A consumer brand wants a radio-controlled toy quadcopter with propeller guards, sold as a set with its two-handed remote, for children from eight years who are learning to fly. They fly it in living rooms and in calm gardens, land it hard on floors and carpets, and brush walls with it. From across a room a child must be able to tell its nose from its tail. The body should look like a small sports car. Parents change the pack, and replace broken outer parts with a small screwdriver.

The set sells at a low price, so cost matters in every piece. It is made under contract by a toy factory with a toolroom, plastics moulding, printing, soldering and packing lines. Its suppliers offer sheet-metal, wire and turned parts, die castings, rubber, textiles, circuit boards, motors and batteries.

The pack must fit the brand's USB charging lead, which has a keyed two-pin socket at 2.0 mm pitch. The set must meet EN 71-1 and IEC 62115, under which battery-cover screws stay with their covers, and use the 2.4 GHz band.

| Target or limit | Value |
|---|---|
| Volume | 100,000 sets a year |
| Aircraft, over everything | 380 x 380 x 120 mm at most |
| Aircraft, ready to fly | 150 g at most |
| Remote, over everything | 140 x 100 x 50 mm at most |
| Aircraft supply | 3.7 V nominal |
| Power in hover | 16 W nominal |
| Hover on four fifths of a charge | 0.09 h (5.4 min) |
| Lift on a fresh pack | 1.4 times the weight or more |
| Radio range | 25 m |
| Landing on one corner | 3 times the weight, no lasting bend |
| Bump into a wall at 1.4 m/s | nothing is pushed into a blade |
| Thumb press on any control | 20 N |

---

**Lift, weight and minutes**

The flight time ties everything together. 16 W for 0.09 h is 1.44 Wh. A 3.7 V, 500 mAh cell holds 1.85 Wh, and four fifths of that is 1.48 Wh, so it just suffices at 15 g. Hover power grows with weight to the power 1.5, so every gram costs seconds. I budget 112 g for the aircraft and 103 g for the remote with its cells, 215 g in all.

The simplest drive puts a small propeller straight on each motor. For a given lift, ideal hover power is inversely proportional to diameter, so 65 mm propellers would need 2.1 times the power of 135 mm ones, and the flight would be half as long. I take 135 mm. At that size I estimate 4.9 mN m at 3,850 rpm in hover, and an 8.5 x 20 mm coreless motor is rated at only 1.1 mN m. A single 11:66 spur stage gives 1.1 x 6 x 0.85 = 5.6 mN m, so hover uses 88 % of the rating. At the motor's 1.6 mN m peak the rotor gets 8 mN m. Lift goes with torque, so that is 8 / 4.9 = 1.6 times the weight.

The rotor axes stand 115 mm from the centre on a fixed X. Neighbours are 163 mm apart, which leaves 28 mm between the propeller discs.

Polypropylene suits the airframe. It is tough and light; ABS would add about 7 g to some 42 g of shells and covers. Most walls are 0.7 to 0.85 mm, near the least that fills. Each arm is a closed box of a lower and an upper moulding, 13.4 mm wide and 13.5 mm high with a roof ridge. Flight loads it with only 0.51 N at the rotor, so knocks and landings govern.

**Holding two shafts 11.6 mm apart**

Module 0.3 teeth forgive little. The centres are 11.6 mm, and the mesh still runs free with them 0.1 mm closer. I therefore put the motor's seat and the rotor's tower in one pod housing. The lower bush's bore is cored from below, so the two halves of the mould must align well. Splitting them between two mouldings would add the joint's play to the mesh.

The tooth force is 1.6 mN m / 1.65 mm, about 1 N, or some 5 MPa at the root of a 2 mm wide tooth. Whether acetal on PA6 lasts dry at the 4 m/s of hover needs an endurance run. The rotor shaft is stainless steel, 1.96 mm, in two bought oil-impregnated bronze bushes near the ends of the tower, with 0.3 mm of end float. Lift passes from the propeller through its screw and an acetal driver into the shaft, then through the shaft's head and the gear hub into the lower bush. The driver is pressed on and keeps the shaft in place while a parent changes a propeller. Its two flats carry the torque, so the screw doesn't.

The gear runs underneath, where carpet hair is, so a screwed cover shields it, though its notches and air holes can still let in fine hair. If that winds up in trials on carpet, the 3 mm notches must shrink. Slots in the pod's top and holes under the motor let air pass the can. The cover also holds a lamp and a translucent cone, blue at the nose and green at the tail. That marks nose and tail; whether a child can tell the colours from across a bright room has to be tried.

**What a child bumps, lands on and pulls off**

Full rings round the rotors would protect best. At the guard's 88 mm radius they would overlap, since neighbours are 163 mm apart. Rings shrunk to 79 mm would stand about 10 mm from the blade tips and need 2.8 times the rail. I use an arc of 116 degrees on the outer side, on three spokes that pass under the blades. A band round the pod and two screws hold it, and it comes off from outside.

The legs hold the arms 70 mm above the floor and the cones 12 mm above it. At the 150 g limit a landing on one foot is 4.4 N. The foot is 86 mm from the centre and the leg's head sits in a socket that ends at 55.5 mm, so the inner screw at 45 mm sees 4.4 x 30.5 / 10.5 = 13 N.

The cell lies in a bay under the belly, between a front wall and a cross wall that stop its end faces. Its plug is parted outside the bay. The door has two tabs, two hooks and a captive M2 screw in a brass insert. The screw's thread is driven once through a 1.6 mm hole and its waist then hangs there. The remote's lid uses the same screw.

A separate canopy, held by four screws, gives the sports-car look and covers the flight board. No lead shows outside. Each arm carries a motor pair and a lamp pair, and slits in two ribs keep them off the screw bosses. A lamp plugged into a motor's socket would lose its resistor, so the two kinds differ: 1.25 mm pitch for motors, 1.0 mm for lamps. The motor plug's nose, 3.1 x 2.2 mm, can't enter the lamp socket's mouth of just under 3.0 x 1.9 mm. The lamp plug's smaller nose does fit the motor socket's mouth, so there only the pin pitch stands in the way, and that must be tested.

**The remote**

Two household cells would give 3.0 V when new and leave a 3.0 V regulator no headroom. Three R03 cells give 4.5 V. The case is ABS with 1.4 mm walls, stiffer in the hand than PP, and here weight doesn't cost flight time. One board carries both stick modules and all seventeen switches. Every key is trapped in the case by a flange and reaches its switch through a pin or rib.

The contact leaves stand 4.2 mm high in gaps of 3.45 mm. At 3.5 mm they would lose a cell shorter than about 44.2 mm, and the R03 size allows 43.3 mm. Such a cell leaves 7.9 mm for its two leaves, so each is still pressed in by 0.25 mm. At the plus poles they must stay under 4.4 mm: that far from the wall, ribs stop a cell put in backwards, and a higher leaf would touch it.

**Making and mending**

At this volume all the plastics are injection moulded. Most open in a straight line; the canopy needs slides for its eyes and the thumb stick for its neck. Four pods a set is 400,000 a year; two cavities at an assumed 30 s need about 1,700 hours. The shaft is headed from wire, knurled and ground, and the cell contacts are stamped.

Each pod is built complete: bushes, shaft, driver, lamp and cover, then the motor from above. The four pods and their leads are laid in the open lower shell and the upper shell is screwed on. Guards follow. The flight board goes in on silicone grommets through a 43 mm hatchway, so it can come out again once the canopy is off. Then come canopy, propellers, battery and legs. There are 57 tapping screws in a set, which makes for easy repair and slow assembly. Guards, legs, canopy and propellers all come off with a small screwdriver.

**Against the brief**

- Volume: to be tested. Only the pods' moulding hours are worked out above; assembly time is not costed.
- Aircraft size: met, 342 x 342 x 105 mm over guards and spinners.
- Aircraft mass: met as drawn, by estimate, at 129 g with leads against 150 g. It is 15 % over my own budget. The new guards, their joining rail and the larger propellers must fit in the 21 g left.
- Remote size: met, 124 x 84 x 42 mm over the sticks.
- Supply and charging plug: met in voltage, pins and pitch; the fit of the key in the brand's lead is to be tested.
- Hover power: to be tested. 4.4 A x 3.7 V = 16.3 W is 0.3 W over, which the larger propellers must win back.
- Hover time: to be tested. 0.5 Ah x 0.8 / 4.4 A = 0.091 h on a new cell; an aged one will fall short unless the larger propellers also cut the current, and by how much is still to be worked out.
- Lift: to be tested. It is 1.6 by the sum above, and I estimate 1.25 with the cell down at 3.5 V.
- Range and band: to be tested, with a 30 mm quarter-wave wire, which suits 2.4 GHz. The remote's aerial isn't in the model yet and must be laid out on its board.
- Landing: to be tested. The leg itself sees about 4 MPa. Its socket is the weak place: I estimate a lasting set from about 8 N inward or 5.5 N sideways at the foot.
- Bump: missed. At 150 g and 1.4 m/s the aircraft brings 0.147 J, and corner first one guard takes it all. To stop within the 16 mm between spoke and blade, it sees a peak of 2 x 0.147 / 0.016 = 18.4 N. If one spoke bears that on a 29 mm lever and a 3.6 mm³ root, it is about 150 MPa, and PP yields near 30. I chose the slim spokes for their weight; they hold off a light touch only. In PP the twelve spokes, 5.5 g now, would have to be five times as heavy, which breaks the 150 g limit; so before release the guards must change to PA6, which yields near 45 MPa, with deeper spokes from root to rail, and be bumped corner first. Hover time has only about a gram in hand, so larger propellers must carry what this adds: the 380 mm limit leaves room for them, but lift and motor torque have to be worked out again.
- Thumb press: to be tested on the switches, the thumb sticks and the aircraft's power button. A 2 mm key pin sees 6.4 MPa.
- Standards: missed at the propellers, and to be tested in the rest. Between neighbouring guards there is an opening of 119 mm through which a hand can reach a blade. Before release a rail must join the guards across all four openings, yet let each come off alone, and its weight counts toward the larger propellers too. A finger can still reach a blade over or under the rail, so what a turning blade does to one has to be tested on a dummy.
- Cost: not costed. Tools, bought parts and assembly time must be priced before release.

The model doesn't have the changes to guards and propellers yet: it still has PP guards with slim spokes and no rail between them, and 135 mm propellers.

design.py (build123d, millimetres) builds the pieces and their assembly, and ends with product, the parts list, where each made piece names the folder of its shop programs. Its other words: bodies: what moves as one, the first standing still; joins: how the copies of a body hold; joints: a tree, each at 0 in the pose drawn; holds_by: the pair that keeps a setting, or hand, or load; flexible: thin and springy; couples: gears, screws, belts and cables; cables: drawn only; order: each copy with the way it comes from, and how far; show: about six seconds of the product at work; beside: lies by the product; yearly: how many are made in a year; spec: the ratings, loads, sizes and flows of such a product; turn: leaves its place by turning; drives: what moves each axis; balances: it walks, flies, swims or balances. Part 1 of 3:

FILE: design.py
"""Toy quadcopter with four geared drives, guards, legs and lit cones, and its remote."""

import functools
import math

from build123d import *


# ---- Airframe. Its pieces have z = 0 at the underside of the arms; the nose points to -y.
DECK = 70  # underside of the arms above the floor
WALL, SKIN = 0.75, 0.7  # thin, tough PP: the two shells that form the arms, and all that only covers
DRAFT = 1
FIRM_PRESS, PRESS, LIGHT_PRESS = 0.1, 0.08, 0.04  # on the diameter; the light one for small bores in ABS
SEAM = 4  # joint between the lower and the upper mouldings
ARM = 115  # centre to rotor axis
ARM_ANGLES = (-45, -135, 135, 45)  # front left, front right, rear right, rear left
BLADE_ANGLES = (84, -62, 35, -41)
ARM_HALF, EAVE_HALF, RIDGE_HALF, SOLE_HALF = 6.7, 6.4, 1, 6.4
EAVE, RIDGE = 10.5, 13.5
FLARE = 50.5  # where the arms begin to flare into each other
ROOF_END, TRAY_END, STUB_FROM = 102, 95.8, 96  # both shells run out to the pod
TONGUE_FROM, TONGUE_WALL = 84, 0.9  # the pod's tongue laps the lower shell inside the arm
LINE_W, LINE_DEEP = 0.6, 0.2  # panel lines
ARM_LINES = [[(56.5, 7.5), (62.5, 0), (56.5, -7.5)], [(61.4, 1.6), (86, 1.6), (93, 7.5)], [(61.4, -1.6), (86, -1.6), (93, -7.5)]]

# Screws and their bosses
SCREW, PILOT, CLEAR, BOSS = 1.4, 1.1, 1.6, 3.2
CUP_BORE, CUP_D, CUP_SEAT, CUP_TOP = 3, 4.8, 1.5, 2.4  # recess for a screw head
BITE = 5.8  # depth of a pilot hole
FLANGE_D, FLANGE_T = 4.6, 0.3  # flange-head screws
CUP_RIM, SPIGOT_PLAY = 3.6, 0.12  # a boss stands in the rim of its cup, so that the shells cannot slide on each other
SHELL_SCREWS, POD_SCREW = (36, 65), 90  # along the arm
ARM_RIBS, LEAD_LANE = (55.5, 75), 3.4  # slits in the ribs grip the leads
HATCHWAY, HATCHWAY_R = 43, 5  # the flight board lifts out through it
RING_R, RING_WALL = 33, 1.1  # thicker wall round the hatchway
GATE_STUB, GATE_STUB_D = (0, -23.6), 3.6
LEAD_CLIP = (-3, 23.4)  # grips the battery leads
NOSE_SCREW, KNOB_AT = (18, -49), (18.4, 27)
CANOPY_SCREWS = [(x * side, y) for x, y in (NOSE_SCREW, KNOB_AT) for side in (1, -1)]

# Canopy
CANOPY_WALL = 0.85
CANOPY_LEAN = 2
CANOPY_PLAN = [(13, -66), (14.2, -63.4), (24.6, -59.2), (29.4, -52), (29.8, -36), (29.2, -18), (26.6, -11), (25.6, 10), (24.2, 28), (21, 41), (19, 46), (16.2, 49.4), (12.6, 51.4)]
CANOPY_ROWS = [(-70, 13, 11.6, 12), (-58, 14.3, 16.2, 16.8), (-46, 15.5, 19.2, 20), (-28, 16, 21, 22), (-12, 16, 21.4, 22.4), (8, 15, 20.8, 21.8), (27, 13.5, 19, 20), (40, 13, 16.8, 17.6), (54, 12.5, 13.8, 14.4)]  # y, half width and height of the top's edge, crown
FLANK = 39  # slope of the canopy's flanks
WING_ROWS = [(-7, 18.4, 21.2, 13.5), (-21, 18.6, 21, 13.5), (-35, 18.6, 20.1, 13.5), (-48, 18.3, 17.9, 13), (-58, 18, 15, 11.5), (-68, 17.5, 11.2, 10)]  # y, centre x, top, radius
WING_BACK, WING_RAKE = (-12, 20), 35  # y and z of the facet that ends a wing
CHEEK_AT, CHEEK_WAY = (29.8, -43, 13), (4, -2.2, 3)  # the facet beside an eye
BONNET_LINE = [(-31, -29), (-25, -36), (-15.5, -46), (15.5, -46), (25, -36), (31, -29)]
NAME_PLATE = (22, 10, -54.3)  # width, length, y
HATCH = (27, 42, -8.5, 9)  # width, length, y, corner radius
SCOOP_ROWS = [(7.5, 9.4, 8.4, 21.6), (-13, 9.6, 8, 25), (-21.5, 9.6, 7.6, 24.4), (-28, 9.4, 8.6, 21.6)]  # y, half width at foot and top, top
MOUTH_HALF, MOUTH_Y, MOUTH_SILL, RAMP_END = 6.5, -21, 21, -28.6
KNOB_D, KNOB_TOP, KNOB_DISH, KNOB_LEAN = 10.4, 23, 7, 7
GILLS, GILL_X, GILL_SIZE = (7.2, 14), 19.8, (6.6, 3)
SPOILER_W, SPOILER_HIGH, SPOILER_FROM = 5, 1.5, 30
SPOILER_GROOVES = (-3.3, -1.1, 1.1, 3.3)
EYE_AT, EYE_SPLAY = (19.4, -61.3, 10), 22
EYE_D, EYE_HIGH, EYE_PLUG, EYE_DEEP = 10.8, 1.8, 5.6, 3

# Belly and battery bay
BELLY, BAY_RIM, BAY_WALL = -10.1, -9.3, SKIN
TRAY_LAND, TRAY_RAKE = 0.8, 6  # the tray under nose and tail
BAY_HALF, BAY_FROM, BAY_TO, BAY_DRAFT = 13.2, -11, 41, 0.6
BAY_WINDOWS, BAY_WINDOW_HALF = [(-9, 10), (12.5, 31)], 11
CHIN_ROWS = [(-63, 4, -2), (-60, 8, -3.4), (-50, 10, -5.4), (-31, 11.6, BELLY), (BAY_FROM - BAY_WALL, 11.6, BELLY)]  # y, half width, underside
DOOR_T, DOOR_SCREW, DOOR_TABS, TAB_W, TAB_REACH = BAY_RIM - BELLY, 45.8, (-7, 7), 4, 1.5
DOOR_PLAY, DOOR_LIP, DOOR_STOP, DOOR_SWING = 0.25, 2.2, 1.5, 10
HOOKS, HOOK_W, HOOK_T, HOOK_BARB, CATCH_Z = (-10.8, 10.8), 3.4, 0.9, 0.5, -4.3  # together they let go at about 10 N
BATTERY, BATTERY_Y, BATTERY_LEAD = (25, 43, 8.5), 11.1, 1.2
LEAD_BEND, PACK_LEADS_X = 3.8, -4
PAD = (20, 20, 1.2)  # foam on the pack's wrapper, squeezed by a third
SOCKET, PLUG, PLUG_IN = (8, 6.6, 4.6), (10, 5.4, 3.4), 4  # two pins at 2.0 mm pitch
SOCKET_AT = (2.2, BAY_TO - 3.65, BAY_RIM + 2.5)
PLUG_BACK, SOCKET_BACK = SOCKET_AT[0] - SOCKET[0] / 2 + PLUG_IN - PLUG[0], SOCKET_AT[0] + SOCKET[0] / 2

# The screws of both battery covers stay with their covers (IEC 62115) and run in brass inserts
CAPTIVE, CAPTIVE_PITCH, CAPTIVE_LONG, CAPTIVE_THREAD, CAPTIVE_WAIST, CAPTIVE_HEAD = 2, 0.4, 7, 3, 1.4, (3.8, 1.3)
KEEPER_D, KEEPER_HOLE, KEEPER_FLOOR = 5.7, 1.6, 0.9  # the thread is run through the floor once, and then hangs behind it
KEEPER_HIGH = CAPTIVE_HEAD[1] + CAPTIVE_LONG - CAPTIVE_THREAD
INSERT_D, INSERT_LONG, INSERT_BOSS = 3, 3, 5.4

# Flight board
BOARD, BOARD_T, BOARD_Y, BOARD_PITCH = 35, 0.8, -2.5, 28
GROMMET_D, GROMMET_NECK, GROMMET_BORE, GROMMET_LIP, GROMMET_SET = 5.4, 4, 3, 0.8, 0.7  # a lip, free and squeezed
BOARD_Z = SEAM + GROMMET_SET
POST_TOP_Z = BOARD_Z + BOARD_T + GROMMET_SET
BOARD_HOLES = [(i * BOARD_PITCH / 2, j * BOARD_PITCH / 2) for i in (1, -1) for j in (1, -1)]
SWITCH_Y, SWITCH_W, SWITCH_HIGH, SWITCH_STEM, STEM_D, SWITCH_TRAVEL = -16, 5.8, 5.4, 4.6, 2.5, 1.5
BUTTON_D, BUTTON_LONG, BUTTON_GRIP, BUTTON_FLANGE = 4.4, 9.4, 2.8, (6.2, 2.9, 3.9)  # flange: diameter, from, to
HEADER, HEADER_PITCH, HEADER_MATED, PLUG_NOSE = (4.25, 3.2, 4.2), 1.25, 5.7, (3.1, 2.2, 2.7)  # motors: Molex PicoBlade, two pins
LAMP_HEADER, LAMP_PITCH, LAMP_MATED, LAMP_NOSE, LAMP_PLUG = (4, 2.9, 4.25), 1, 6.3, (3, 1.9, 2.95), (3, 2.8)
HEADER_OUT, MOTOR_ROW, LAMP_ROW, EYE_ROW = 14.9, 3, 8.8, 8.1
BATTERY_PADS, AERIAL_PAD = [(5.6, 15), (9.2, 15)], (-8.5, 15.8)

# ---- Pod: the rotor axis is its z axis, +x points away from the body
POD_R, POD_SHOULDER, POD_TOP, POD_TOP_R = 13.5, 10, 14.8, 9
BULGE_R, HOOD_TOP, TIER_R = 7.3, 13.8, 5.2
COLLAR_D, COLLAR_TOP = 8.9, 16.6
VENTS, VENT_W, VENT_FROM, VENT_SILL = (0, 60, -60, 120, -120), 3, 9.2, 8.5
POD_FLOOR, POD_WALL = -10, SKIN
POD_LINES, POD_LINE_TOP = (24, -24), -3.5
LUG_R, LUG_D, LUG_FOOT, LUG_SEAT, LUG_TOP = 16.6, 4.8, 1.2, 2, 6.2
COVER_R, COVER_FOOT_R, COVER_FLOOR, COVER_WALL, CROWN = 12.9, 11.6, -18, WALL, -20.5
DECK_WINDOWS, DECK_WINDOW_R = [(0, 62), (76, 62), (-76, 62), (131, 28), (-131, 28)], (4.6, 10.4)  # angle and span
LEAD_SLOT, AIR_HOLES, AIR_HOLE_D = 3.6, [(-15.4, 2.2), (-15.4, -2.2)], 2  # under the motor
NOTCHES, NOTCH_W, NOTCH_TOP = (0, 68, -68, 130, -130), 3, -15.5
FLOOR_WINDOWS, FLOOR_WINDOW_SPAN, FLOOR_WINDOW_R = (0, 104, -104), 86, (3.6, 7.7)  # inside the cone
COVER_SCREWS = [(-12.3, 4), (-12.3, -4)]
LAMP_Z, LAMP_D, WELL_D = -23, 3, 4.2  # 3 mm LED
CONE_WALL, CONE_BARB, BARBS, BARB_SPAN = SKIN, 0.3, (60, 180, 300), 36
CONE_ROWS = [(-21, 9.8), (-30, 9.1), (-38, 7.8), (-46, 5.7), (-52, 3.6), (-56, 1.9)]  # z, radius
CONE_TIP, FLUTES, FLUTE_DEEP = -58, (60, 180, 300), 0.6

# Drive
MODULE, PINION_TEETH, GEAR_TEETH, SHIFT, BACKLASH = 0.3, 11, 66, 0.35, 0.06
MESH_EASE = 0.05  # the teeth run free with the centres 0.1 closer or wider
MOTOR_X = -MODULE * (PINION_TEETH + GEAR_TEETH) / 2 - MESH_EASE
MOTOR_D, MOTOR_LONG, MOTOR_SHAFT, MOTOR_REACH = 8.5, 20, 1, 5
MOTOR_Z = POD_FLOOR + 0.9
MOTOR_TOP = MOTOR_Z + MOTOR_LONG
RING_TOP, RIB_TOP, MOTOR_RIBS = MOTOR_Z + 2.5, SEAM - 0.3, (120, -120)  # a ring and three ribs grip the can, and air passes between them
CAP_NOTCH, CAP_NOTCH_R, CAP_HIGH = 1.1, 3.1, 1  # in the motor's end cap
BUSH_BORE, BUSH_D, BUSH_LONG, BUSH_FLANGE_D, BUSH_FLANGE = 2, 4, 2, 5, 0.5
TOWER_D, TOWER_TOP = 5.5, COLLAR_TOP - BUSH_FLANGE
FLOAT = 0.15  # at each end
GEAR_FACE, GEAR_HUB, GEAR_HUB_D, GEAR_WEB = 2, 3, 4.2, 0.8
GEAR_RIM, GEAR_HOLES, GEAR_HOLE_D, GEAR_HOLE_R = 8.5, 6, 3.8, 5.4
GEAR_Z = POD_FLOOR - BUSH_FLANGE - FLOAT - GEAR_HUB
PINION_FACE, PINION_BORE, PINION_Z = 3.6, 0.97, -14
SHAFT_D, KNURL_D, TIP_D, SHAFT_HEAD, SHAFT_TOP = 1.96, 2.06, 1.9, (3.2, 0.8), 22.6  # the knurled tip passes through the bushes
DRIVER_Z, DRIVER_TOP, DRIVER_D, DRIVER_FLATS, FLATS_Z, DRIVER_PLAY = COLLAR_TOP + FLOAT, 28.3, 4.3, 3.2, 23.6, 0.04

# Propeller
PROP_R = 67.5
HUB_Z, NECK_D, HUB_D = COLLAR_TOP + 2 * FLOAT, 6.6, 9.5
HUB_SWELL, HUB_TOP, SPINNER_TOP = (21.4, 23.4), 26.6, 35
SPINNER_WALL, SPINNER_BEAD, SPIGOT_HIGH = 0.75, 0.2, 2.6
HUB_SCREW_Z, HUB_TUBE_D, HUB_LUG_SPAN, NAIL_NOTCH = HUB_TOP + SPIGOT_HIGH, 5.7, 50, (3, 0.7)
BLADE_ROWS = [(3.2, 2.4, 25.8, -2.4, 24.2, 0.1, 1.2), (7, 3.4, 26, -6.4, 22.4, 0.6, 1.1), (20, 3.8, 26, -17, 16.8, 1.5, 0.85), (40, 3.8, 26, -12.6, 19.8, 1.1, 0.75), (65, 3.6, 26, -8.4, 22.4, 0.7, 0.75), (PROP_R, 1.6, 25.9, -6.8, 23.2, 0.4, 0.75)]  # x, y and z of leading and trailing edge, camber, thickness
BLADE_EDGE = 0.6  # blunt enough to fill

# Guard
GUARD_R, GUARD_Z, GUARD_SPAN, SPOKE_ANGLE = 88, 28.3, 58, 47
RAIL_ROWS = [(0, 0, 4, 2.9), (12, 0, 4, 2.9), (24, 0, 3.9, 2.8), (36, 0, 3.7, 2.7), (SPOKE_ANGLE, 0, 3.3, 2.6), (GUARD_SPAN, 2, 2.5, 2.2)]  # angle, curl inward, width, height
BALL_D, POST_D, POST_TOP = 5, 3.6, 35
PIP_D, PIP_TOP = 1.6, 30
SPOKE_W, SPOKE_HIGHS = 2.1, (4.2, 4.2, 4.2, 4.1, 3.9, 3.7, 3.4, 3.1, 2.8)  # at even steps from the root
SPOKE_PATH = [(18, -1.1), (38, 1), (54, 3), (68, 6.8), (78, 12.6), (84, 20), (87.4, GUARD_Z)]  # radius, z
BAND_T, BAND_FOOT, EYELET_D, EYELET_SEAT = 1.2, -3.2, 5.6, -1

# Leg: x along the arm from the centre
LEG_ROWS = [(0, 42.5, 55.5, 7), (-3, 42.5, 56.3, 7), (-12, 45.5, 61.3, 7), (-22, 52.5, 65.6, 6.8), (-35, 61.5, 71.8, 6.6), (-50, 70.5, 79.6, 6.4), (-60, 76, 90, 6.6), (-66, 79, 92, 6.8), (-DECK, 80.5, 91.5, 6.8)]  # z, inner x, outer x, width
LEG_WALL, LEG_PLATE = SKIN, 1.2
LEG_SCREWS = (45, 52)  # one at each end of the head, so that neither a landing nor a snag levers it out of its socket
LEG_RIBS = (-22, -26.5, -31, -35.5, -40, -44.5)

# ---- Remote: x across, y from the tips of the grips to the shoulders, z out of its face, 0 at the seam
REMOTE_AT, REMOTE_TURN = (27, -234), -25
CASE_WALL, FACE, BACK = 1.4, 12, -19
CASE_RIM = [(0, 24), (12, 24), (23, 23.4), (30.5, 21), (35.5, 15.5), (40.5, 8.3), (46, 2.4), (52, 0), (57.5, 2.2), (61, 9), (61.8, 20), (60.6, 34), (57.6, 48), (53.6, 61), (49, 72.5), (45, 78.3), (38, 81.6), (30, 83), (22, 82.4), (11, 80.7), (0, 80.2)]
CASE_FLAT = [(0, 29), (12, 29), (24, 28.8), (34, 27), (40.6, 21), (45, 15), (48.4, 10.6), (51.4, 9), (53.4, 10.2), (54.2, 14), (54, 21), (52.6, 33), (50, 46), (46.8, 58.5), (43.2, 68), (40.6, 72.4), (36, 75), (29.5, 76.3), (22, 76), (11, 75), (0, 74.8)]
CASE_LINES = [[(16, 78.5), (14, 71), (11.5, 64)], [(23, 79.5), (14.8, 69), (9.5, 57)], [(52.5, 57.5), (45, 49), (42, 38)], [(42.5, 36.5), (52, 24), (56, 8)], [(38, 26.8), (35.5, 24), (33, 22)]]
HUMP, HUMP_HIGH = [(25, 65), (44.6, 65), (41, 75.6), (36.5, 78.6), (29.5, 79.4)], 0.9
STICK_AT, STICK_WELL, STICK_GATE, WELL_TOP, STICK_TILT = (35.3, 63), 22.6, 17.6, 13.8, 25
PIVOT_Z, STICK_BODY, STICK_STEM, STICK_REACH = 4.5, 12, 3, 12
DOME_R, DOME_SKIRT, DOME_NECK = 11.4, 72, 6
CAP_D, CAP_FOOT, CAP_TOP = 12.5, 16, 18.6
KEY_GAP, KEY_TOP, KEY_FLANGE = 0.25, 13.6, 1.1
KEY_PLAY, KEY_STEM = 0.35, 2  # no key rests on its switch with force, and the rings can rock
CLUSTER_AT, CLUSTER_D, CENTRE_KEY_D, CLUSTER_PITCH = (18, 40.5), 19, 7, 6.6
KEY_PINS, KEY_PIN_R = (45, 135), 11  # keep a key ring from turning
TWIN_AT, TWIN_PITCH, TWIN_D = (34.2, 42), 10, 6.6
POWER_AT, POWER_D, PILOT_LAMP_AT, BEZEL_D, BEZEL_HIGH = (0, 62.5), 10.4, (0, 40.5), 5, 0.6
SHOULDER_AT, SHOULDER_TURN, SHOULDER_SIZE, SHOULDER_FLANGE, SHOULDER_REACH = (32.5, 82.7), -7, (16.6, 6), -3.2, 5.9

# Inside the remote
RADIO_Z, RADIO_T = -3.2, 1.2
RADIO_TOP = RADIO_Z + RADIO_T
RADIO_TONGUE = [(34, 77.6), (30, 78.1), (27, 77)]  # carries the rib of a shoulder key level with its switch
RADIO_PLAN = [(44, 30.5), (44, 70), (40, 75.6), *RADIO_TONGUE, (4.6, 77), (4.6, 67.4)]
RADIO_SCREWS = [(x * side, y) for x, y in ((40.4, 35), (14, 67.6)) for side in (1, -1)]
CASE_SCREWS = [(48.4, 40), (-48.4, 40), (49.6, 18), (-49.6, 18), (0, 71.6)]
CASE_SCREW, CASE_PILOT, CASE_BOSS, CASE_SEAT, CASE_SPIGOT = 2, 1.6, 4.4, -3, -1.5
TACT_HIGH, TACT_TRAVEL = 2.5, 0.2
CELL_D, CELL_LONG, CELL_PITCH, CELL_Y, CELL_Z = 10.3, 44.3, 10.6, 46.3, -12  # IEC R03
CELL_ROWS = [CELL_Y + k * CELL_PITCH for k in (-1, 0, 1)]
TRAY_HALF, TRAY_WIDE, TRAY_ROOF, LID_T, LID_SCREW, LID_TAB_W = 25.6, 32, -6.6, 1.3, 30.6, 3
CELL_WAYS, CELL_NUB = (1, -1, 1), 1.2  # the way that each plus pole points
STOP_GAPS, STOP_ASIDE, STOP_T, STOP_TIP = (0.25, 0.5), 3.2, 1, -14.9  # ribs stop a cell short of its leaves, at plus and minus; only a nub reaches the plus leaf
MARK_X, MARK_LONG, MARK_W, MARK_DEEP = 17.5, 4, 0.8, 0.3  # polarity marks
STICK_POST, STICK_RIB = 8, 1.1  # a cross of ribs under each stick
LID_TABS = [CELL_Y + k * CELL_PITCH / 2 for k in (-1, 1)]
CONTACT_T, CONTACT_W, CONTACT_PLATE, CONTACT_LEAF, CONTACT_R, CONTACT_FOLD, TAIL_W, TAIL_LONG = 0.2, 6, 9.6, 6.1, 0.8, 158, 1.6, 5.8


# ---- Features that recur
LOW = (Align.CENTER, Align.CENTER, Align.MIN)
CUT = Mode.SUBTRACT


def tan(degrees):
    return math.tan(math.radians(degrees))


def polar(radius, degrees):
    return radius * math.cos(math.radians(degrees)), radius * math.sin(math.radians(degrees))


def on_arms(*along):
    return [polar(s, a) for s in along for a in ARM_ANGLES]


def both_sides(points):
    return [*points, *[(-x, y) for x, y in reversed(points) if x]]


def pegs(spots, d, tip, root, mode=Mode.ADD, draft=0.6):
    """Round bosses or holes along z, d across at the tip and wider toward the root."""
    wide = d + 2 * abs(tip - root) * tan(draft)
    low, high = (d, wide) if tip < root else (wide, d)
    with Locations(*[(x, y, min(tip, root)) for x, y in spots]):
        if draft:
            return Cone(low / 2, high / 2, abs(tip - root), align=LOW, mode=mode)
        return Cylinder(d / 2, abs(tip - root), align=LOW, mode=mode)


def holes(spots, d, z0, z1):
    return pegs(spots, d, z0, z1, CUT, draft=0)


def pilots(spots, mouth, end, d=PILOT):
    """Cored holes for tapping screws, d across at half their depth."""
    return pegs(spots, d - abs(mouth - end) * tan(0.6), end, mouth, CUT)


def block(x0, x1, y0, y1, tip, root, draft=0.0):
    """A rib, wall or pocket along z, of the given size at the tip and wider toward the root."""
    grow = abs(tip - root) * tan(draft)
    with BuildPart() as part:
        for z, more in ((tip, 0), (root, grow)):
            with BuildSketch(Plane.XY.offset(z)):
                with Locations(((x0 + x1) / 2, (y0 + y1) / 2)):
                    Rectangle(abs(x1 - x0) + 2 * more, abs(y1 - y0) + 2 * more)
        loft(ruled=True)
    return part.part


def turned(points, x=0.0, y=0.0):
    """A body of revolution about a vertical axis, from (radius, z) points."""
    with BuildPart() as part:
        with BuildSketch(Plane.XZ):
            Polygon(*points, align=None)
        revolve(axis=Axis.Z)
    return Pos(x, y) * part.part


def upright(face, z0, z1):
    return Solid.extrude(face.faces()[0].moved(Pos(0, 0, z0)), (0, 0, z1 - z0))


def stroke(points, curved=False):
    """The plan of a panel line."""
    with BuildSketch() as plan:
        with BuildLine():
            ThreePointArc(*points) if curved else Polyline(*points)
            offset(amount=LINE_W / 2, kind=Kind.ARC)
        make_face()
    return plan.sketch


def around(shape, angles):
    return [Rot(0, 0, a) * shape for a in angles]


def pair(shape):
    return [shape, shape.mirror(Plane.YZ)]


# ---- Skin of the airframe
def cross_plan(half, z, reach):
    """The four arms and the flares between them, at one height."""
    with BuildSketch(Plane.XY.offset(z)) as plan:
        with BuildLine():
            for a in ARM_ANGLES:
                side = [Vector(p).rotate(Axis.Z, a) for p in ((FLARE, -half), (reach, -half), (reach, half), (FLARE, half), (half, FLARE))]
                Polyline(*side[:4])
                RadiusArc(side[3], side[4], FLARE - half)
        make_face()
    return plan.sketch.face()


@functools.cache
def cross_top(inset=0.0, foot=SEAM):
    """The roofed upper half of the arms."""
    pitch = math.atan2(RIDGE - EAVE, EAVE_HALF - RIDGE_HALF)
    levels = [(ARM_HALF - inset, foot), (EAVE_HALF - inset, EAVE - inset * (1 / math.cos(pitch) - math.tan(pitch))), (RIDGE_HALF - inset * math.tan(pitch / 2), RIDGE - inset)]
    return Solid.make_loft([cross_plan(half, z, ROOF_END).outer_wire() for half, z in levels], ruled=True)


def cross_tray(inset=0.0, reach=TRAY_END, top=SEAM):
    """The lower half of the arms."""
    return Solid.make_loft([cross_plan(half - inset, z, reach).outer_wire() for half, z in ((SOLE_HALF, inset), (ARM_HALF, top))], ruled=True)


def arm_stub(start, inset=0.0, floor=0.0, top=SEAM):
    """A length of an arm's lower half, from start along the arm into the pod, in the pod's frame."""
    section = both_sides([(SOLE_HALF - inset, floor), (ARM_HALF - inset, top)])
    return Solid.extrude(Face(Wire.make_polygon([(start - ARM, *p) for p in section])), (ARM + MOTOR_X - start, 0, 0))


def screw_cups(spots, top=CUP_RIM):
    """Cups on a floor at z = 0 that sink the heads of screws; above CUP_TOP their rims take the bosses."""
    pegs(spots, CUP_D, top, WALL / 2, draft=1)
    pegs(spots, BOSS + SPIGOT_PLAY, CUP_TOP, CUP_RIM + 1, CUT, draft=2)
    holes(spots, CUP_BORE, -1, CUP_SEAT)
    holes(spots, CLEAR, 0, CUP_TOP + 1)


def keeper(x, y, face):
    """A cup on a cover whose outside lies at z = face. Its captive screw draws back into it, clear of the insert."""
    (head_d, head_high), top = CAPTIVE_HEAD, face + KEEPER_HIGH
    floor = face + head_high + KEEPER_FLOOR
    pegs([(x, y)], KEEPER_D - 0.1, floor, face + 0.5, draft=1)
    pegs([(x, y)], KEEPER_D - 1.6, top, floor - 0.1, draft=1)
    holes([(x, y)], head_d + 0.3, face - 1, face + head_high)
    holes([(x, y)], KEEPER_HOLE, face, top)
    pegs([(x, y)], CAPTIVE + 0.3, floor, top + 1, CUT)


def lug_spots():
    return [polar(LUG_R, a) for a in (SPOKE_ANGLE, -SPOKE_ANGLE)]


def lugs(tip):
    """The half of a pod's two lugs that lies between the seam and z = tip."""
    with BuildPart() as part:
        with BuildSketch(Plane.XY.offset(SEAM)):
            with PolarLocations(LUG_R - 2, 2, -SPOKE_ANGLE, 4 * SPOKE_ANGLE):
                SlotCenterToCenter(4, LUG_D + 0.1)
        extrude(amount=tip - SEAM, taper=DRAFT)
    return part.part


def body_plan(inset, z):
    """The outline that canopy and lower shell share, set in by inset."""
    corners = [Vector(p) for p in both_sides(CANOPY_PLAN)]
    inward = [(b - a).normalized().rotate(Axis.Z, 90) for a, b in zip(corners, corners[1:] + corners[:1])]
    return Wire.make_polygon([p + (m + n) * (inset / (1 + m.dot(n))) + Vector(0, 0, z) for p, m, n in zip(corners, inward[-1:] + inward[:-1], inward)])


def body_prism(inset, high=24):
    return Solid.make_loft([body_plan(inset + (z - SEAM) * tan(CANOPY_LEAN), z) for z in (SEAM - min(inset, 1), high)], ruled=True)


@functools.cache
def hull(inset=0.0, wide=33, foot=-12):
    """The canopy's crowned top and its sloping flanks, still too wide."""
    with BuildPart() as part:
        for y, half, edge, crown in CANOPY_ROWS:
            half, edge, crown = half - inset * tan(FLANK / 2 - 3), edge - inset, crown - inset
            eave = edge - (wide - half) * tan(FLANK)
            with BuildSketch(Plane.XZ.offset(-y)):
                with BuildLine():
                    Polyline((half, edge), (wide, eave), (wide, foot), (-wide, foot), (-wide, eave), (-half, edge))
                    ThreePointArc((-half, edge), (0, crown), (half, edge))
                make_face()
        loft()
    return part.part


@functools.cache
def wing(inset=0.0):
    """The rounded shoulder over a front arm."""
    with BuildPart() as part:
        for y, x, top, radius in WING_ROWS:
            with BuildSketch(Plane.XZ.offset(-y)):
                with Locations((x, top - radius)):
                    Circle(radius - inset)
        loft()
        back = Plane((0, *WING_BACK), z_dir=(0, *polar(1, WING_RAKE)))
        for facet in (back, Plane(CHEEK_AT, z_dir=CHEEK_WAY)):
            split(bisect_by=facet.offset(-inset), keep=Keep.BOTTOM)
    return part.part


@functools.cache
def canopy_skin(inset=0.0):
    with BuildPart() as part:
        add(hull(inset))
        add(pair(wing(inset)))
        add(body_prism(inset), mode=Mode.INTERSECT)
    return part.part


def scoop(inset=0.0, foot=18.5):
    with BuildPart() as part:
        for y, low, high, top in SCOOP_ROWS[: 3 if inset else 4]:
            with BuildSketch(Plane.XZ.offset(-y)):
                Polygon(*both_sides([(low - inset, foot), (high - inset, top - inset)]), align=None)
        loft(ruled=True)
    return part.part


def eye_place(side):
    """Where an eye's lamp passes the canopy's face; z looks ahead, x outward."""
    x, y, z = EYE_AT
    return Plane((side * x, y, z), x_dir=(side, 0, 0), z_dir=(0, -1, 0)).location


def pod_top(inset=0.0):
    """The cap over a rotor's tower, and the two-tiered hood over its motor."""
    foot = SEAM - inset
    with BuildPart() as part:
        with BuildSketch(Plane.XZ):
            Polygon((0, foot), (POD_R - inset, foot), (POD_R - 0.2 - inset, POD_SHOULDER - inset * 0.4), (POD_TOP_R - inset * 0.4, POD_TOP - inset), (0, POD_TOP - inset), align=None)
            fillet(vertices().filter_by(lambda v: v.X > POD_R - 2 and v.Y > SEAM + 2), 3 - inset)
        revolve(axis=Axis.Z)
        with BuildSketch(Plane.XZ.shift_origin((MOTOR_X, 0, 0))):
            Polygon((0, foot), (BULGE_R - inset, foot), (BULGE_R - 0.2 - inset, HOOD_TOP - inset), (TIER_R - inset, HOOD_TOP - inset), (TIER_R - 0.2 - inset, POD_TOP - inset), (0, POD_TOP - inset), align=None)
            fillet(vertices().filter_by(lambda v: v.X > TIER_R + 0.1 and v.Y > SEAM + 2), 1.6 - inset)
        revolve(axis=Axis((MOTOR_X, 0, 0), (0, 0, 1)))
    return part.part


def pod_barrel(top_r, foot_r, top, foot, inset=0.0):
    """A length of the pod's barrel with the motor's bulge."""
    narrow = (top - foot) * tan(DRAFT)
    bulge = BULGE_R - (SEAM - top) * tan(DRAFT)
    with BuildPart() as part:
        for x, high, low in ((0, top_r, foot_r), (MOTOR_X, bulge, bulge - narrow)):
            with Locations((x, 0, foot + inset)):
                Cone(low - inset, high - inset, top - foot, align=LOW)
    return part.part


def ogive(inset=0.0):
    top, (_, radius) = COVER_FLOOR + inset, CONE_ROWS[0]
    with BuildPart() as part:
        with BuildSketch(Plane.XZ):
            with BuildLine():
                flank = Spline(*[(r - inset * (1 + 0.002 * (CONE_ROWS[0][0] - z)), z) for z, r in CONE_ROWS[: 5 if inset else 6]])
                tip = (0, CONE_TIP + 3 * inset)
                Spline(flank @ 1, tip, tangents=[flank % 1, (-1, 0)])
                Polyline(tip, (0, top), (radius - inset if inset else radius + 0.06, top), flank @ 0)
            make_face()
        revolve(axis=Axis.Z)
    return part.part


def leg_body(inset=0.0, past=0.0):
    """A leg's outside; with inset its channel, which is open toward the body."""
    rows = LEG_ROWS if not inset else [(-LEG_PLATE, *LEG_ROWS[0][1:]), *LEG_ROWS[1:-1], (-DECK + LEG_PLATE, *LEG_ROWS[-1][1:])]
    sections = []
    with BuildPart() as part:
        for z, inner, outer, width in rows:
            half, nose = width / 2 - inset, outer - inset * (1.5 if -64 < z < -40 else 1.25)
            bevel = 1.3 - inset * 0.5
            lean = (nose - bevel - inner) * tan(DRAFT)
            side = [(inner - past, half + past * tan(DRAFT)), (nose - bevel, half - lean), (nose, half - lean - bevel)]
            rise = tan(0.6) * ((z < -DECK + 2) - (z > -2))  # draft on head and sole
            sections.append(Wire.make_polygon([(x, y, z + (x - inner) * rise) for x, y in (*[(x, -y) for x, y in side], *reversed(side))]))
        add(Solid.make_loft(sections, ruled=True))
    return part.part


def body_tray(inset=0.0):
    """The shallow tray under nose and tail."""
    levels = [(TRAY_RAKE + inset * 0.25, inset), (inset, SEAM - TRAY_LAND + inset * 0.6), (inset, SEAM + inset)]
    return Solid.make_loft([body_plan(*level) for level in levels], ruled=True)


def chin(inset=0.0):
    """The keel from the nose to the battery bay."""
    top = 2.6 + 3 * inset
    with BuildPart() as part:
        for k, (y, half, z) in enumerate(CHIN_ROWS):
            half, z = half - inset, z + (inset if y < SWITCH_Y else min(inset, DOOR_T - 0.1))  # thinner where the door's tabs lie on it
            with BuildSketch(Plane.XZ.offset(-y - (inset if k == 0 else 0))):
                Polygon(*both_sides([(half - 1.2 + inset * 0.6, z), (half, z + 1.2 - inset * 0.6), (half + (top - z) * tan(2), top)]), align=None)
        loft(ruled=True)
        if inset:
            add(block(-BAY_HALF, BAY_HALF, BAY_FROM - inset - 0.1, 0, top, BELLY, 0.6), mode=CUT)
    return part.part


def pod_place(angle):
    return Rot(0, 0, angle) * Pos(ARM, 0, 0)


# ---- Skin of the remote
@functools.cache
def pillow(depth, inset=0.0):
    """Half of the remote's case, from the seam to a flat face at depth."""
    rim, flat = ([Vector(p) for p in both_sides(points)] for points in (CASE_RIM, CASE_FLAT))
    steps = [0.0]
    for a, b in zip(rim, rim[1:] + rim[:1]):
        steps.append(steps[-1] + (b - a).length)
    inward = [((b - p).normalized() + (p - a).normalized()).normalized().rotate(Axis.Z, 90) for a, p, b in zip(rim[-1:] + rim[:-1], rim, rim[1:] + rim[:1])]
    last, way, sections = 80, math.copysign(1, depth), []
    for angle in (0, 20, 40, 60, last):
        (across, rise), (last_across, last_rise) = polar(1, angle), polar(1, last)
        blend = 0.92 * (1 - across) / (1 - last_across) + 0.08 * rise / last_rise
        sideways, down = polar(inset, math.degrees(math.atan2(8 * rise, abs(depth) * across)))
        z = depth * rise / last_rise - way * (inset if angle == last else down if angle else max(inset, 0) / 3)
        sections.append(Wire(Edge.make_spline([p + (q - p) * blend + n * sideways + Vector(0, 0, z) for p, q, n in zip(rim, flat, inward)], periodic=True, parameters=steps)))
    return Solid.make_loft(sections)


def shoulder_place(side):
    return Pos(side * SHOULDER_AT[0], SHOULDER_AT[1]) * Rot(0, 0, side * SHOULDER_TURN)


# ---- Rotors, guards and legs
def blade_section(row, hand):
    """Leading edge, crown and trailing edge of the mean line at one station."""
    x, lead_y, lead_z, trail_y, trail_z, camber, _ = row
    return [Vector(x, hand * y, z) for y, z in ((lead_y, lead_z), ((lead_y + trail_y) / 2, (lead_z + trail_z) / 2 + camber), (trail_y, trail_z))]


def spinner_bead():
    """Depth and height of the ring that holds a spinner on its hub"""
    return [(0, 0), (0, 0.2), (SPINNER_BEAD, 0.6), (SPINNER_BEAD, 1), (0, 1.2)]


def driver_body(play=0.0):
    """The peg with two flats that a propeller sits on; with play, the bore of the hub."""
    with BuildPart() as part:
        pegs([(0, 0)], DRIVER_D + 2 * play - 2 * (DRIVER_TOP - DRIVER_Z) * tan(0.6), DRIVER_TOP, DRIVER_Z)
        with BuildSketch(Plane.YZ):
            half = DRIVER_FLATS / 2 + play
            Polygon((half, DRIVER_TOP), (half + 0.05, FLATS_Z + 0.6 + play), (DRIVER_D / 2 + 0.1, FLATS_Z + play), (DRIVER_D / 2 + 0.1, DRIVER_TOP), align=None)
            mirror(about=Plane.YZ)
        extrude(amount=DRIVER_D, both=True, mode=CUT)
    return part.part


def make_hub_driver():
    """Pressed on the shaft's knurled tip down to its shoulder, it holds the shaft in the bushes when the propeller is off."""
    bore, tip = (TIP_D - PRESS) / 2, DRIVER_D / 2 - 0.1
    with BuildPart() as part:
        add(driver_body())
        add(turned([(tip - 0.4, DRIVER_TOP), (tip + 0.1, DRIVER_TOP - 0.5), (tip + 0.1, DRIVER_TOP)]), mode=CUT)
        add(turned([(0, DRIVER_Z), (bore + 0.25, DRIVER_Z), (bore + 0.1, DRIVER_Z + 0.5), (bore, DRIVER_Z + 0.8), (bore, SHAFT_TOP), (0, SHAFT_TOP)]), mode=CUT)
        pilots([(0, 0)], DRIVER_TOP, SHAFT_TOP)
    return part.part


def propeller(hand):
    """Two cambered blades on a hub; hand 1 turns anticlockwise from above."""
    sections = []
    for row in BLADE_ROWS:
        mean = blade_section(row, hand)
        upright_by = (mean[0] - mean[2]).length / abs(mean[0].Y - mean[2].Y) / 2
        upper, lower = ([p + Vector(0, 0, way * t * upright_by) for p, t in zip(mean, (BLADE_EDGE, row[-1], BLADE_EDGE))] for way in (1, -1))
        sections.append(Wire([Edge.make_three_point_arc(*upper), Edge.make_line(upper[2], lower[2]), Edge.make_three_point_arc(*reversed(lower)), Edge.make_line(lower[0], upper[0])]))
    seat, tube, floor = (HUB_D + LIGHT_PRESS) / 2 - SPINNER_WALL, HUB_TUBE_D / 2, HUB_SWELL[1] + 0.2
    with BuildPart() as part:
        with BuildSketch(Plane.XZ):
            Polygon((0, HUB_Z), (NECK_D / 2 - 0.1, HUB_Z), (NECK_D / 2, HUB_SWELL[0]), (HUB_D / 2, HUB_SWELL[1]), (HUB_D / 2 + 0.04, (HUB_SWELL[1] + HUB_TOP) / 2), (HUB_D / 2, HUB_TOP),
                    (tube + 0.05, HUB_TOP), (tube, HUB_SCREW_Z), (0, HUB_SCREW_Z), align=None)
        revolve(axis=Axis.Z)
        add(around(Solid.make_loft(sections, ruled=True), (0, 180)))
        # cored from above; the spinner goes oval over two lugs, and a nail lifts it between them at 20 N
        add(around(wedge(tube + 0.08, seat - 0.05, 170 - HUB_LUG_SPAN, floor, HUB_TOP + 1), (90, -90)), mode=CUT)
        add(around(sector([(tube - 0.3, HUB_TOP), *[(seat - r, HUB_TOP + z) for r, z in spinner_bead()], (seat, HUB_SCREW_Z - 0.5), (seat - 0.25, HUB_SCREW_Z), (tube - 0.3, HUB_SCREW_Z)], HUB_LUG_SPAN), (0, 180)))
        add(around(block(-NAIL_NOTCH[0] / 2, NAIL_NOTCH[0] / 2, tube + 0.5, HUB_D, HUB_TOP - NAIL_NOTCH[1], HUB_TOP + 1, DRAFT), (0, 180)), mode=CUT)
        # bore for the driver, and hole for the screw under the spinner
        add([driver_body(DRIVER_PLAY), turned([(0, HUB_Z), (DRIVER_D / 2 + 0.3, HUB_Z), (DRIVER_D / 2 - 0.1, HUB_Z + 0.5), (0, HUB_Z + 0.5)])], mode=CUT)
        holes([(0, 0)], CLEAR, DRIVER_TOP - 1, HUB_SCREW_Z + 1)
    return part.part


def make_propeller_a():
    return propeller(1)


def make_propeller_b():
    with BuildPart() as part:
        add(propeller(1))
        mirror(about=Plane.YZ, mode=Mode.REPLACE)
    return part.part


def make_spinner():
    radius, high, bore = HUB_D / 2, SPINNER_TOP - HUB_TOP, HUB_D / 2 - SPINNER_WALL
    with BuildPart() as part:
        with BuildSketch(Plane.XZ):
            with BuildLine():
                Spline((radius, 0), (radius - 0.05, SPIGOT_HIGH), (radius - 1.1, high * 0.6), (1.5, high - 0.6), (0, high), tangents=[(-0.02, 1), (-1, 0)])
                Line((0, high), (0, high - 0.9))
                Spline((0, high - 0.9), (1.1, high - 1.35), (bore - 1.1, high * 0.56), (bore, SPIGOT_HIGH), tangents=[(1, 0), (0.12, -1)])
                Polyline((bore, SPIGOT_HIGH), *[(bore - r, z) for r, z in reversed(spinner_bead())], (radius, 0))
            make_face()
        revolve(axis=Axis.Z)
    return part.part


def spoke_line():
    return Edge.make_spline([Vector(r, 0, z) for r, z in SPOKE_PATH])


def rail_section(angle, curl, width, high):
    """An oval across the guard's rail."""
    across = Plane((*polar(GUARD_R - curl, angle), GUARD_Z), x_dir=(*polar(1, angle), 0), z_dir=(*polar(1, angle - 90), 0))
    points = [across.from_local_coords((polar(width / 2, a)[0], polar(high / 2, a)[1])) for a in range(90, 451, 30)]
    return Wire([Edge.make_spline(half, [way * across.x_dir, -way * across.x_dir], parameters=list(range(7))) for half, way in ((points[:7], -1), (points[6:], 1))])


def make_guard():
    sides = (SPOKE_ANGLE, -SPOKE_ANGLE)
    path = spoke_line()
    with BuildPart() as spoke:
        for k, high in enumerate(SPOKE_HIGHS):
            along = k / (len(SPOKE_HIGHS) - 1)
            with BuildSketch(Plane(path @ along, x_dir=(0, 1, 0), z_dir=path % along)):
                Ellipse(SPOKE_W / 2, high / 2)
        sweep(path=path, multisection=True)
    with BuildPart() as part:
        # rail with a ball at each end, a post in the middle and a pip over each outer spoke
        add(Solid.make_loft([rail_section(*row) for row in (*[(-a, *rest) for a, *rest in reversed(RAIL_ROWS[1:])], *RAIL_ROWS)]))
        with Locations(*[(*polar(GUARD_R - RAIL_ROWS[-1][1], a), GUARD_Z) for a in (GUARD_SPAN, -GUARD_SPAN)]):
            Sphere(BALL_D / 2)
        with BuildSketch(Plane.XZ.shift_origin((GUARD_R, 0, 0))):
            Polygon((0, GUARD_Z), (POST_D / 2, GUARD_Z), (POST_D / 2 - 0.5, POST_TOP), (0, POST_TOP), align=None)
            fillet(vertices().filter_by(lambda v: v.X > 0.5 and v.Y > GUARD_Z + 1), 1.1)
        revolve(axis=Axis((GUARD_R, 0, 0), (0, 0, 1)))
        pegs([polar(GUARD_R, a) for a in sides], PIP_D - 0.4, PIP_TOP, GUARD_Z + 0.5, draft=15)
        add(around(spoke.part, (0, *sides)))
        # band that hugs the pod, with an eyelet under each lug
        with BuildSketch(Plane.XY.offset(BAND_FOOT)):
            Circle(POD_R + 0.05 + BAND_T)
            Polygon((0, 0), polar(2 * POD_R, -SPOKE_ANGLE), polar(2 * POD_R, SPOKE_ANGLE), align=None, mode=Mode.INTERSECT)
            with Locations(*lug_spots()):
                Circle(EYELET_D / 2)
            with Locations((LUG_R - 0.5, 0)):
                RectangleRounded(EYELET_D, SPOKE_W + 1, 0.8)
            Circle(POD_R + 0.05, mode=CUT)
        extrude(amount=LUG_FOOT - BAND_FOOT)
        holes(lug_spots(), CLEAR, BAND_FOOT - 1, LUG_FOOT + 1)
        holes(lug_spots(), CUP_BORE, BAND_FOOT - 1, EYELET_SEAT)
    return part.part


def leg_outer_x(z):
    high, low = next((a, b) for a, b in zip(LEG_ROWS, LEG_ROWS[1:]) if a[0] >= z >= b[0])
    return high[2] + (low[2] - high[2]) * (z - high[0]) / (low[0] - high[0])


def leg_seat(x):
    """The underside of a leg's head, which falls outward with its draft."""
    return -LEG_PLATE - (x - LEG_ROWS[0][1]) * tan(0.6)


def make_leg():
    with BuildPart() as part:
        add(leg_body())
        with BuildSketch(Plane.XZ):
            for z in LEG_RIBS:
                Polygon((leg_outer_x(z) - 0.3, z), (leg_outer_x(z - 2.6) - 0.3, z - 2.6), (leg_outer_x(z - 2.6) + 0.6, z - 2.5), (leg_outer_x(z) + 0.5, z - 0.1), align=None)
        extrude(amount=1.7, both=True)
        add(leg_body(LEG_WALL, past=1), mode=CUT)
        # fork for the screws, with draft toward its mouth
        mouth, end = LEG_ROWS[0][1] - 1, LEG_SCREWS[1]
        half = CLEAR / 2 + (end - mouth) * tan(0.6)
        with BuildSketch(Plane.XY.offset(1)):
            with BuildLine():
                Polyline((end, CLEAR / 2), (mouth, half), (mouth, -half), (end, -CLEAR / 2))
                ThreePointArc((end, -CLEAR / 2), (end + CLEAR / 2, 0), (end, CLEAR / 2))
            make_face()
        extrude(amount=-LEG_PLATE - 1.2, mode=CUT)
    return part.part


def flute(grow):
    with BuildPart() as part:
        for z, r in [(CONE_ROWS[0][0] - 1.4 + grow, CONE_ROWS[0][1] - 0.1), *CONE_ROWS[1:5]]:
            size = 0.6 + r / 7
            with BuildSketch(Plane.XY.offset(z)):
                with Locations((r + size - FLUTE_DEEP * (1 if r > 5 else -0.2), 0)):
                    Circle(size + grow)
        loft()
    return part.part


def cone_catch():
    """Radius and height along the face where a cone's bead and the gear cover's barb meet."""
    bore = CONE_ROWS[0][1] - CONE_WALL
    return [(bore - CONE_BARB + 0.15, COVER_FLOOR), (bore - CONE_BARB, COVER_FLOOR - 0.3), (bore - CONE_BARB, COVER_FLOOR - 0.9), (bore, COVER_FLOOR - 1.2)]


def make_cone():
    with BuildPart() as room:
        add(ogive(CONE_WALL))
        add(around(flute(CONE_WALL), FLUTES), mode=CUT)
    with BuildPart() as part:
        add(ogive())
        add(around(flute(0), FLUTES), mode=CUT)
        add(room.part, mode=CUT)
        # bead that snaps over the gear cover's barb
        add(turned([(CONE_ROWS[0][1] - 0.3, COVER_FLOOR), *cone_catch(), (CONE_ROWS[0][1] - 0.3, cone_catch()[-1][1])]))
    return part.part


def make_eye_ring():
    """A bezel, splayed on its plug; turned half round, it fits the other side."""
    # the rim tapers as much as it is splayed
    plug, rim = (EYE_PLUG + FIRM_PRESS) / 2, EYE_D / 2
    with BuildPart() as part:
        add(turned([(0, -EYE_DEEP), (plug - 0.25, -EYE_DEEP), (plug, -EYE_DEEP + 0.3), (plug, 1.2), (0, 1.2)]))
        split(bisect_by=Plane.XY.rotated((0, EYE_SPLAY, 0)).offset(0.1), keep=Keep.BOTTOM)
        add(Rot(0, EYE_SPLAY, 0) * turned([(0, 0), (rim, 0), (rim - 0.8, EYE_HIGH), (rim - 1.3, EYE_HIGH), (rim - 1.8, 1.1), (0, 0.9)]))
        holes([(0, 0)], LAMP_D - FIRM_PRESS, -EYE_DEEP, 0)
        pegs([(0, 0)], LAMP_D + 0.1, -0.2, 4, CUT, draft=3)
    return part.part


# ---- Shells
def arm_lines():
    """The chevron and the panel lines on one arm."""
    with BuildPart() as part:
        for points in ARM_LINES:
            add(upright(stroke(points), SEAM + 4, RIDGE + 1))
        add(Pos(0, 0, -LINE_DEEP) * Rot(0, 0, 45) * cross_top(-0.01, foot=0), mode=CUT)
        add(block(0, ARM, -EAVE_HALF + 0.5, EAVE_HALF - 0.5, 0, POD_TOP), mode=Mode.INTERSECT)
    return part.part


def vents():
    return around(block(VENT_FROM, POD_R + 1, -VENT_W / 2, VENT_W / 2, VENT_SILL, POD_TOP + 1, DRAFT), VENTS)


def motor_key():
    """A rib under the hood that holds a motor down; its tooth stands in the end cap's notch, so the can cannot turn"""
    half, rim = CAP_NOTCH / 2 - 0.15, MOTOR_X + MOTOR_D / 2
    with BuildPart() as part:
        add(block(MOTOR_X + 0.5, rim, -half, half, MOTOR_TOP, POD_TOP - SKIN + 0.2, 0.6))
        add(block(MOTOR_X + CAP_NOTCH_R + 0.2, rim, -half, half, MOTOR_TOP - CAP_HIGH + 0.2, MOTOR_TOP))
    return part.part

def make_upper_shell():
    pods = [pod_place(a) for a in ARM_ANGLES]
    spigots = [tuple((p * Pos(*spot)).position)[:2] for p in pods for spot in lug_spots()]
    (clip_x, clip_y), collar = LEAD_CLIP, TOWER_D / 2 + 0.1
    with BuildPart() as room:
        add(cross_top(WALL, SEAM - 1))
        pegs([(0, 0)], 2 * RING_R, SEAM - 2, RIDGE, CUT, draft=2)
        add([cross_top(RING_WALL, SEAM - 1), *[p * pod_top(SKIN) for p in pods]])
    with BuildPart() as part:
        add(cross_top())
        add(around(arm_lines(), ARM_ANGLES), mode=CUT)
        add([p * solid for p in pods for solid in (pod_top(), lugs(LUG_TOP))])
        pegs(on_arms(ARM), COLLAR_D + 0.1, COLLAR_TOP, POD_TOP - 0.5, draft=2)
        add(room.part, mode=CUT)
        add([p * vent for p in pods for vent in vents()], mode=CUT)
        add([p * turned([(0, POD_TOP - SKIN), (COLLAR_D / 2 - SKIN, POD_TOP - SKIN), (collar, POD_TOP + 0.3), (collar, COLLAR_TOP), (0, COLLAR_TOP)]) for p in pods], mode=CUT)
        # hatchway, gate stub, lead clip, screw bosses and the keys over the motors
        with BuildSketch(Plane.XY.offset(EAVE)):
            RectangleRounded(HATCHWAY, HATCHWAY, HATCHWAY_R)
        extrude(amount=RIDGE, mode=CUT)
        holes(both_sides([KNOB_AT]), BOSS + 1.4, SEAM + 4, RIDGE + 1)
        pegs([GATE_STUB], GATE_STUB_D, COLLAR_TOP, RIDGE - 1.9, draft=2)
        add([block(clip_x + side * (BATTERY_LEAD - 0.02), clip_x + side * (BATTERY_LEAD + 1), clip_y - 1.5, clip_y + 1.5, RIDGE + 1.8, RIDGE - 1.7) for side in (1, -1)])
        for spots, tip in ((on_arms(*SHELL_SCREWS), CUP_TOP), (on_arms(POD_SCREW), CUP_TOP + TONGUE_WALL)):
            pegs(spots, BOSS, tip, RIDGE - WALL + 0.2)
            pilots(spots, tip, tip + BITE)
        pegs(spigots, BOSS, LUG_SEAT, SEAM + 0.2)
        pilots(spigots, LUG_SEAT, LUG_TOP - SKIN)
        add([p * motor_key() for p in pods])
    return part.part


def leg_socket(grow=0.0):
    """The pocket for a leg's head; with grow, the box round it."""
    (_, inner, outer, width), (rim, _, rim_outer, _) = LEG_ROWS[:2]
    if grow:
        return block(inner - grow, rim_outer + grow, -width / 2 - grow, width / 2 + grow, rim, WALL / 2, 0.6)
    with BuildPart() as part:
        for z, x, play in ((0, outer, 0.1), (rim, rim_outer, 0.14)):
            with BuildSketch(Plane.XY.offset(z)):
                with Locations(((inner + x) / 2, 0)):
                    Rectangle(x - inner + 2 * play, width + 2 * play)
        loft(ruled=True)
    return part.part


def bay(grow=0.0):
    """The battery's pocket; with grow, the box round it."""
    if grow:
        box = block(-BAY_HALF - grow, BAY_HALF + grow, BAY_FROM - grow, BAY_TO + grow, BAY_RIM, WALL / 2, BAY_DRAFT)
        return box.split(Plane((0, BAY_FROM - grow, BAY_RIM), z_dir=(0, 1, tan(0.6))))
    return block(-BAY_HALF + 0.1, BAY_HALF - 0.1, BAY_FROM + 0.1, BAY_TO - 0.1, 0, BAY_RIM, 0.6)


def door_notches():
    return [block(x - TAB_W / 2 - 0.2, x + TAB_W / 2 + 0.2, BAY_FROM - BAY_WALL - 0.5, BAY_FROM + 1, BAY_RIM + DOOR_T + 0.2, BELLY - 0.1) for x in DOOR_TABS]


def catch_slots():
    """The door's hooks catch on the bars that these leave in the bay's rear wall."""
    return [block(x - HOOK_W / 2 - 0.2, x + HOOK_W / 2 + 0.2, BAY_TO - 0.5, BAY_TO + BAY_WALL + 0.3, CATCH_Z, WALL + 0.1, 0.6) for x in HOOKS]


def arm_rib(along):
    """A rib across the lower half of an arm: its ears centre the upper half, and its slits grip four leads."""
    inside = ARM_HALF - WALL
    ear = [(inside, WALL / 2), (inside + 0.2, SEAM - 0.1), (inside - 0.1, SEAM - 0.1), (inside - 0.15, SEAM + 1), (inside - 0.5, SEAM + 1.5), (inside - 1.1, SEAM + 1.5)]
    slit = [(LEAD_LANE + way * half, z) for way in (1, -1) for half, z in ((1, 3.6), (0.78, 3.1), (0.76, 2.2), (0.6, 1.15))[::way]]
    return Solid.extrude(Face(Wire.make_polygon([(along, *p) for p in both_sides(ear + slit)])), (WALL, 0, 0))


def make_lower_shell():
    posts = [(x, y + BOARD_Y) for x, y in BOARD_HOLES]
    x, y, z = SOCKET_AT
    rear, seat, rib_tip = BATTERY_Y + BATTERY[1] / 2 + 0.3, BELLY + KEEPER_HIGH, BAY_RIM + 0.5
    with BuildPart() as part:
        add([cross_tray(), body_tray(), chin()])
        pegs([(0, DOOR_SCREW)], INSERT_BOSS, seat, SEAM - TRAY_LAND)
        add([cross_tray(WALL, TRAY_END + 1, SEAM + 1), body_tray(WALL), chin(WALL)], mode=CUT)
        # sockets for the legs
        add(around(leg_socket(WALL + 0.2), ARM_ANGLES))
        add(around(leg_socket(), ARM_ANGLES), mode=CUT)
        # battery bay: its front wall and a cross wall stop the whole end faces of the cell
        add(bay(BAY_WALL))
        add(bay(), mode=CUT)
        add([block(*span, rear, rear + WALL, rib_tip, 0.3, 0.6) for span in ((-BAY_HALF - 0.3, PACK_LEADS_X - 1.7), (PACK_LEADS_X + 1.7, BAY_HALF + 0.3))])
        add([*[block(-BAY_WINDOW_HALF, BAY_WINDOW_HALF, *span, -0.1, WALL + 0.1) for span in BAY_WINDOWS], *door_notches(), *catch_slots()], mode=CUT)
        holes([(0, DOOR_SCREW)], INSERT_D, seat - 1, seat + INSERT_LONG + 1)
        holes([(0, SWITCH_Y)], BUTTON_D + 0.5, BELLY - 1, BELLY + 2)
        # cradle for the mated plug, with windows through which the slack of both leads lies in the tail
        add([block(*span, rear + WALL + 0.12, BAY_TO - 0.12, -0.1, WALL + 0.1) for span in ((0.2 - BAY_HALF, PACK_LEADS_X + 2), (SOCKET_BACK + WALL + 0.4, BAY_HALF - 0.2))], mode=CUT)
        for end in (PLUG_BACK - 0.2 - WALL, SOCKET_BACK + 0.2):
            add([block(end, end + WALL, *span, rib_tip, WALL / 2, 0.6) for span in ((rear + 0.3, y - 1.9), (y + 1.9, BAY_TO + 0.3))])
        add(block(x - WALL / 2, x + WALL / 2, rear + 0.3, BAY_TO + 0.3, z + SOCKET[2] / 2 + 0.25, 0.3, 0.6))
        # screw cups, ribs and the board's posts
        screw_cups(on_arms(*SHELL_SCREWS) + CANOPY_SCREWS)
        screw_cups(on_arms(POD_SCREW), CUP_TOP)
        pegs(on_arms(*LEG_SCREWS), BOSS, SEAM + 1.3, WALL / 2)
        pilots(on_arms(*LEG_SCREWS), 0, SEAM + 0.4)
        pegs(posts, FLANGE_D, SEAM, WALL / 2)
        pegs(posts, GROMMET_BORE, POST_TOP_Z, SEAM, draft=0)
        pilots(posts, POST_TOP_Z, WALL - 0.05)
        add([rib for along in ARM_RIBS for rib in around(arm_rib(along), ARM_ANGLES)])
    return part.part


def trough():
    """The ramp that leads into the scoop's mouth."""
    with BuildPart() as part:
        with BuildSketch(Plane.YZ):
            Polygon((MOUTH_Y + 0.1, MOUTH_SILL), (MOUTH_Y + 0.1, 27), (RAMP_END, 27), (RAMP_END, MOUTH_SILL + 1.1), align=None)
        extrude(amount=MOUTH_HALF, both=True)
    return part.part


def eye_pin(side, reach=2):
    """The bore of an eye; the plug of the lamp's lead passes through it."""
    return eye_place(side) * turned([(0, -EYE_DEEP - 0.7), (EYE_PLUG / 2, -EYE_DEEP - 0.7), (EYE_PLUG / 2, 0), (EYE_PLUG / 2 + reach * tan(DRAFT), reach), (0, reach)])


def spoiler(inset=0.0):
    """The raised rim round the tail."""
    with BuildPart() as part:
        add(hull(inset - SPOILER_HIGH))
        add(block(-40, 40, SPOILER_FROM, 60, SEAM + 2, 30), mode=Mode.INTERSECT)
        add(body_prism(inset), mode=Mode.INTERSECT)
        add(Solid.make_loft([body_plan(SPOILER_W - inset + lean, z) for lean, z in ((3, SEAM), (0, 22))], ruled=True), mode=CUT)
    return part.part
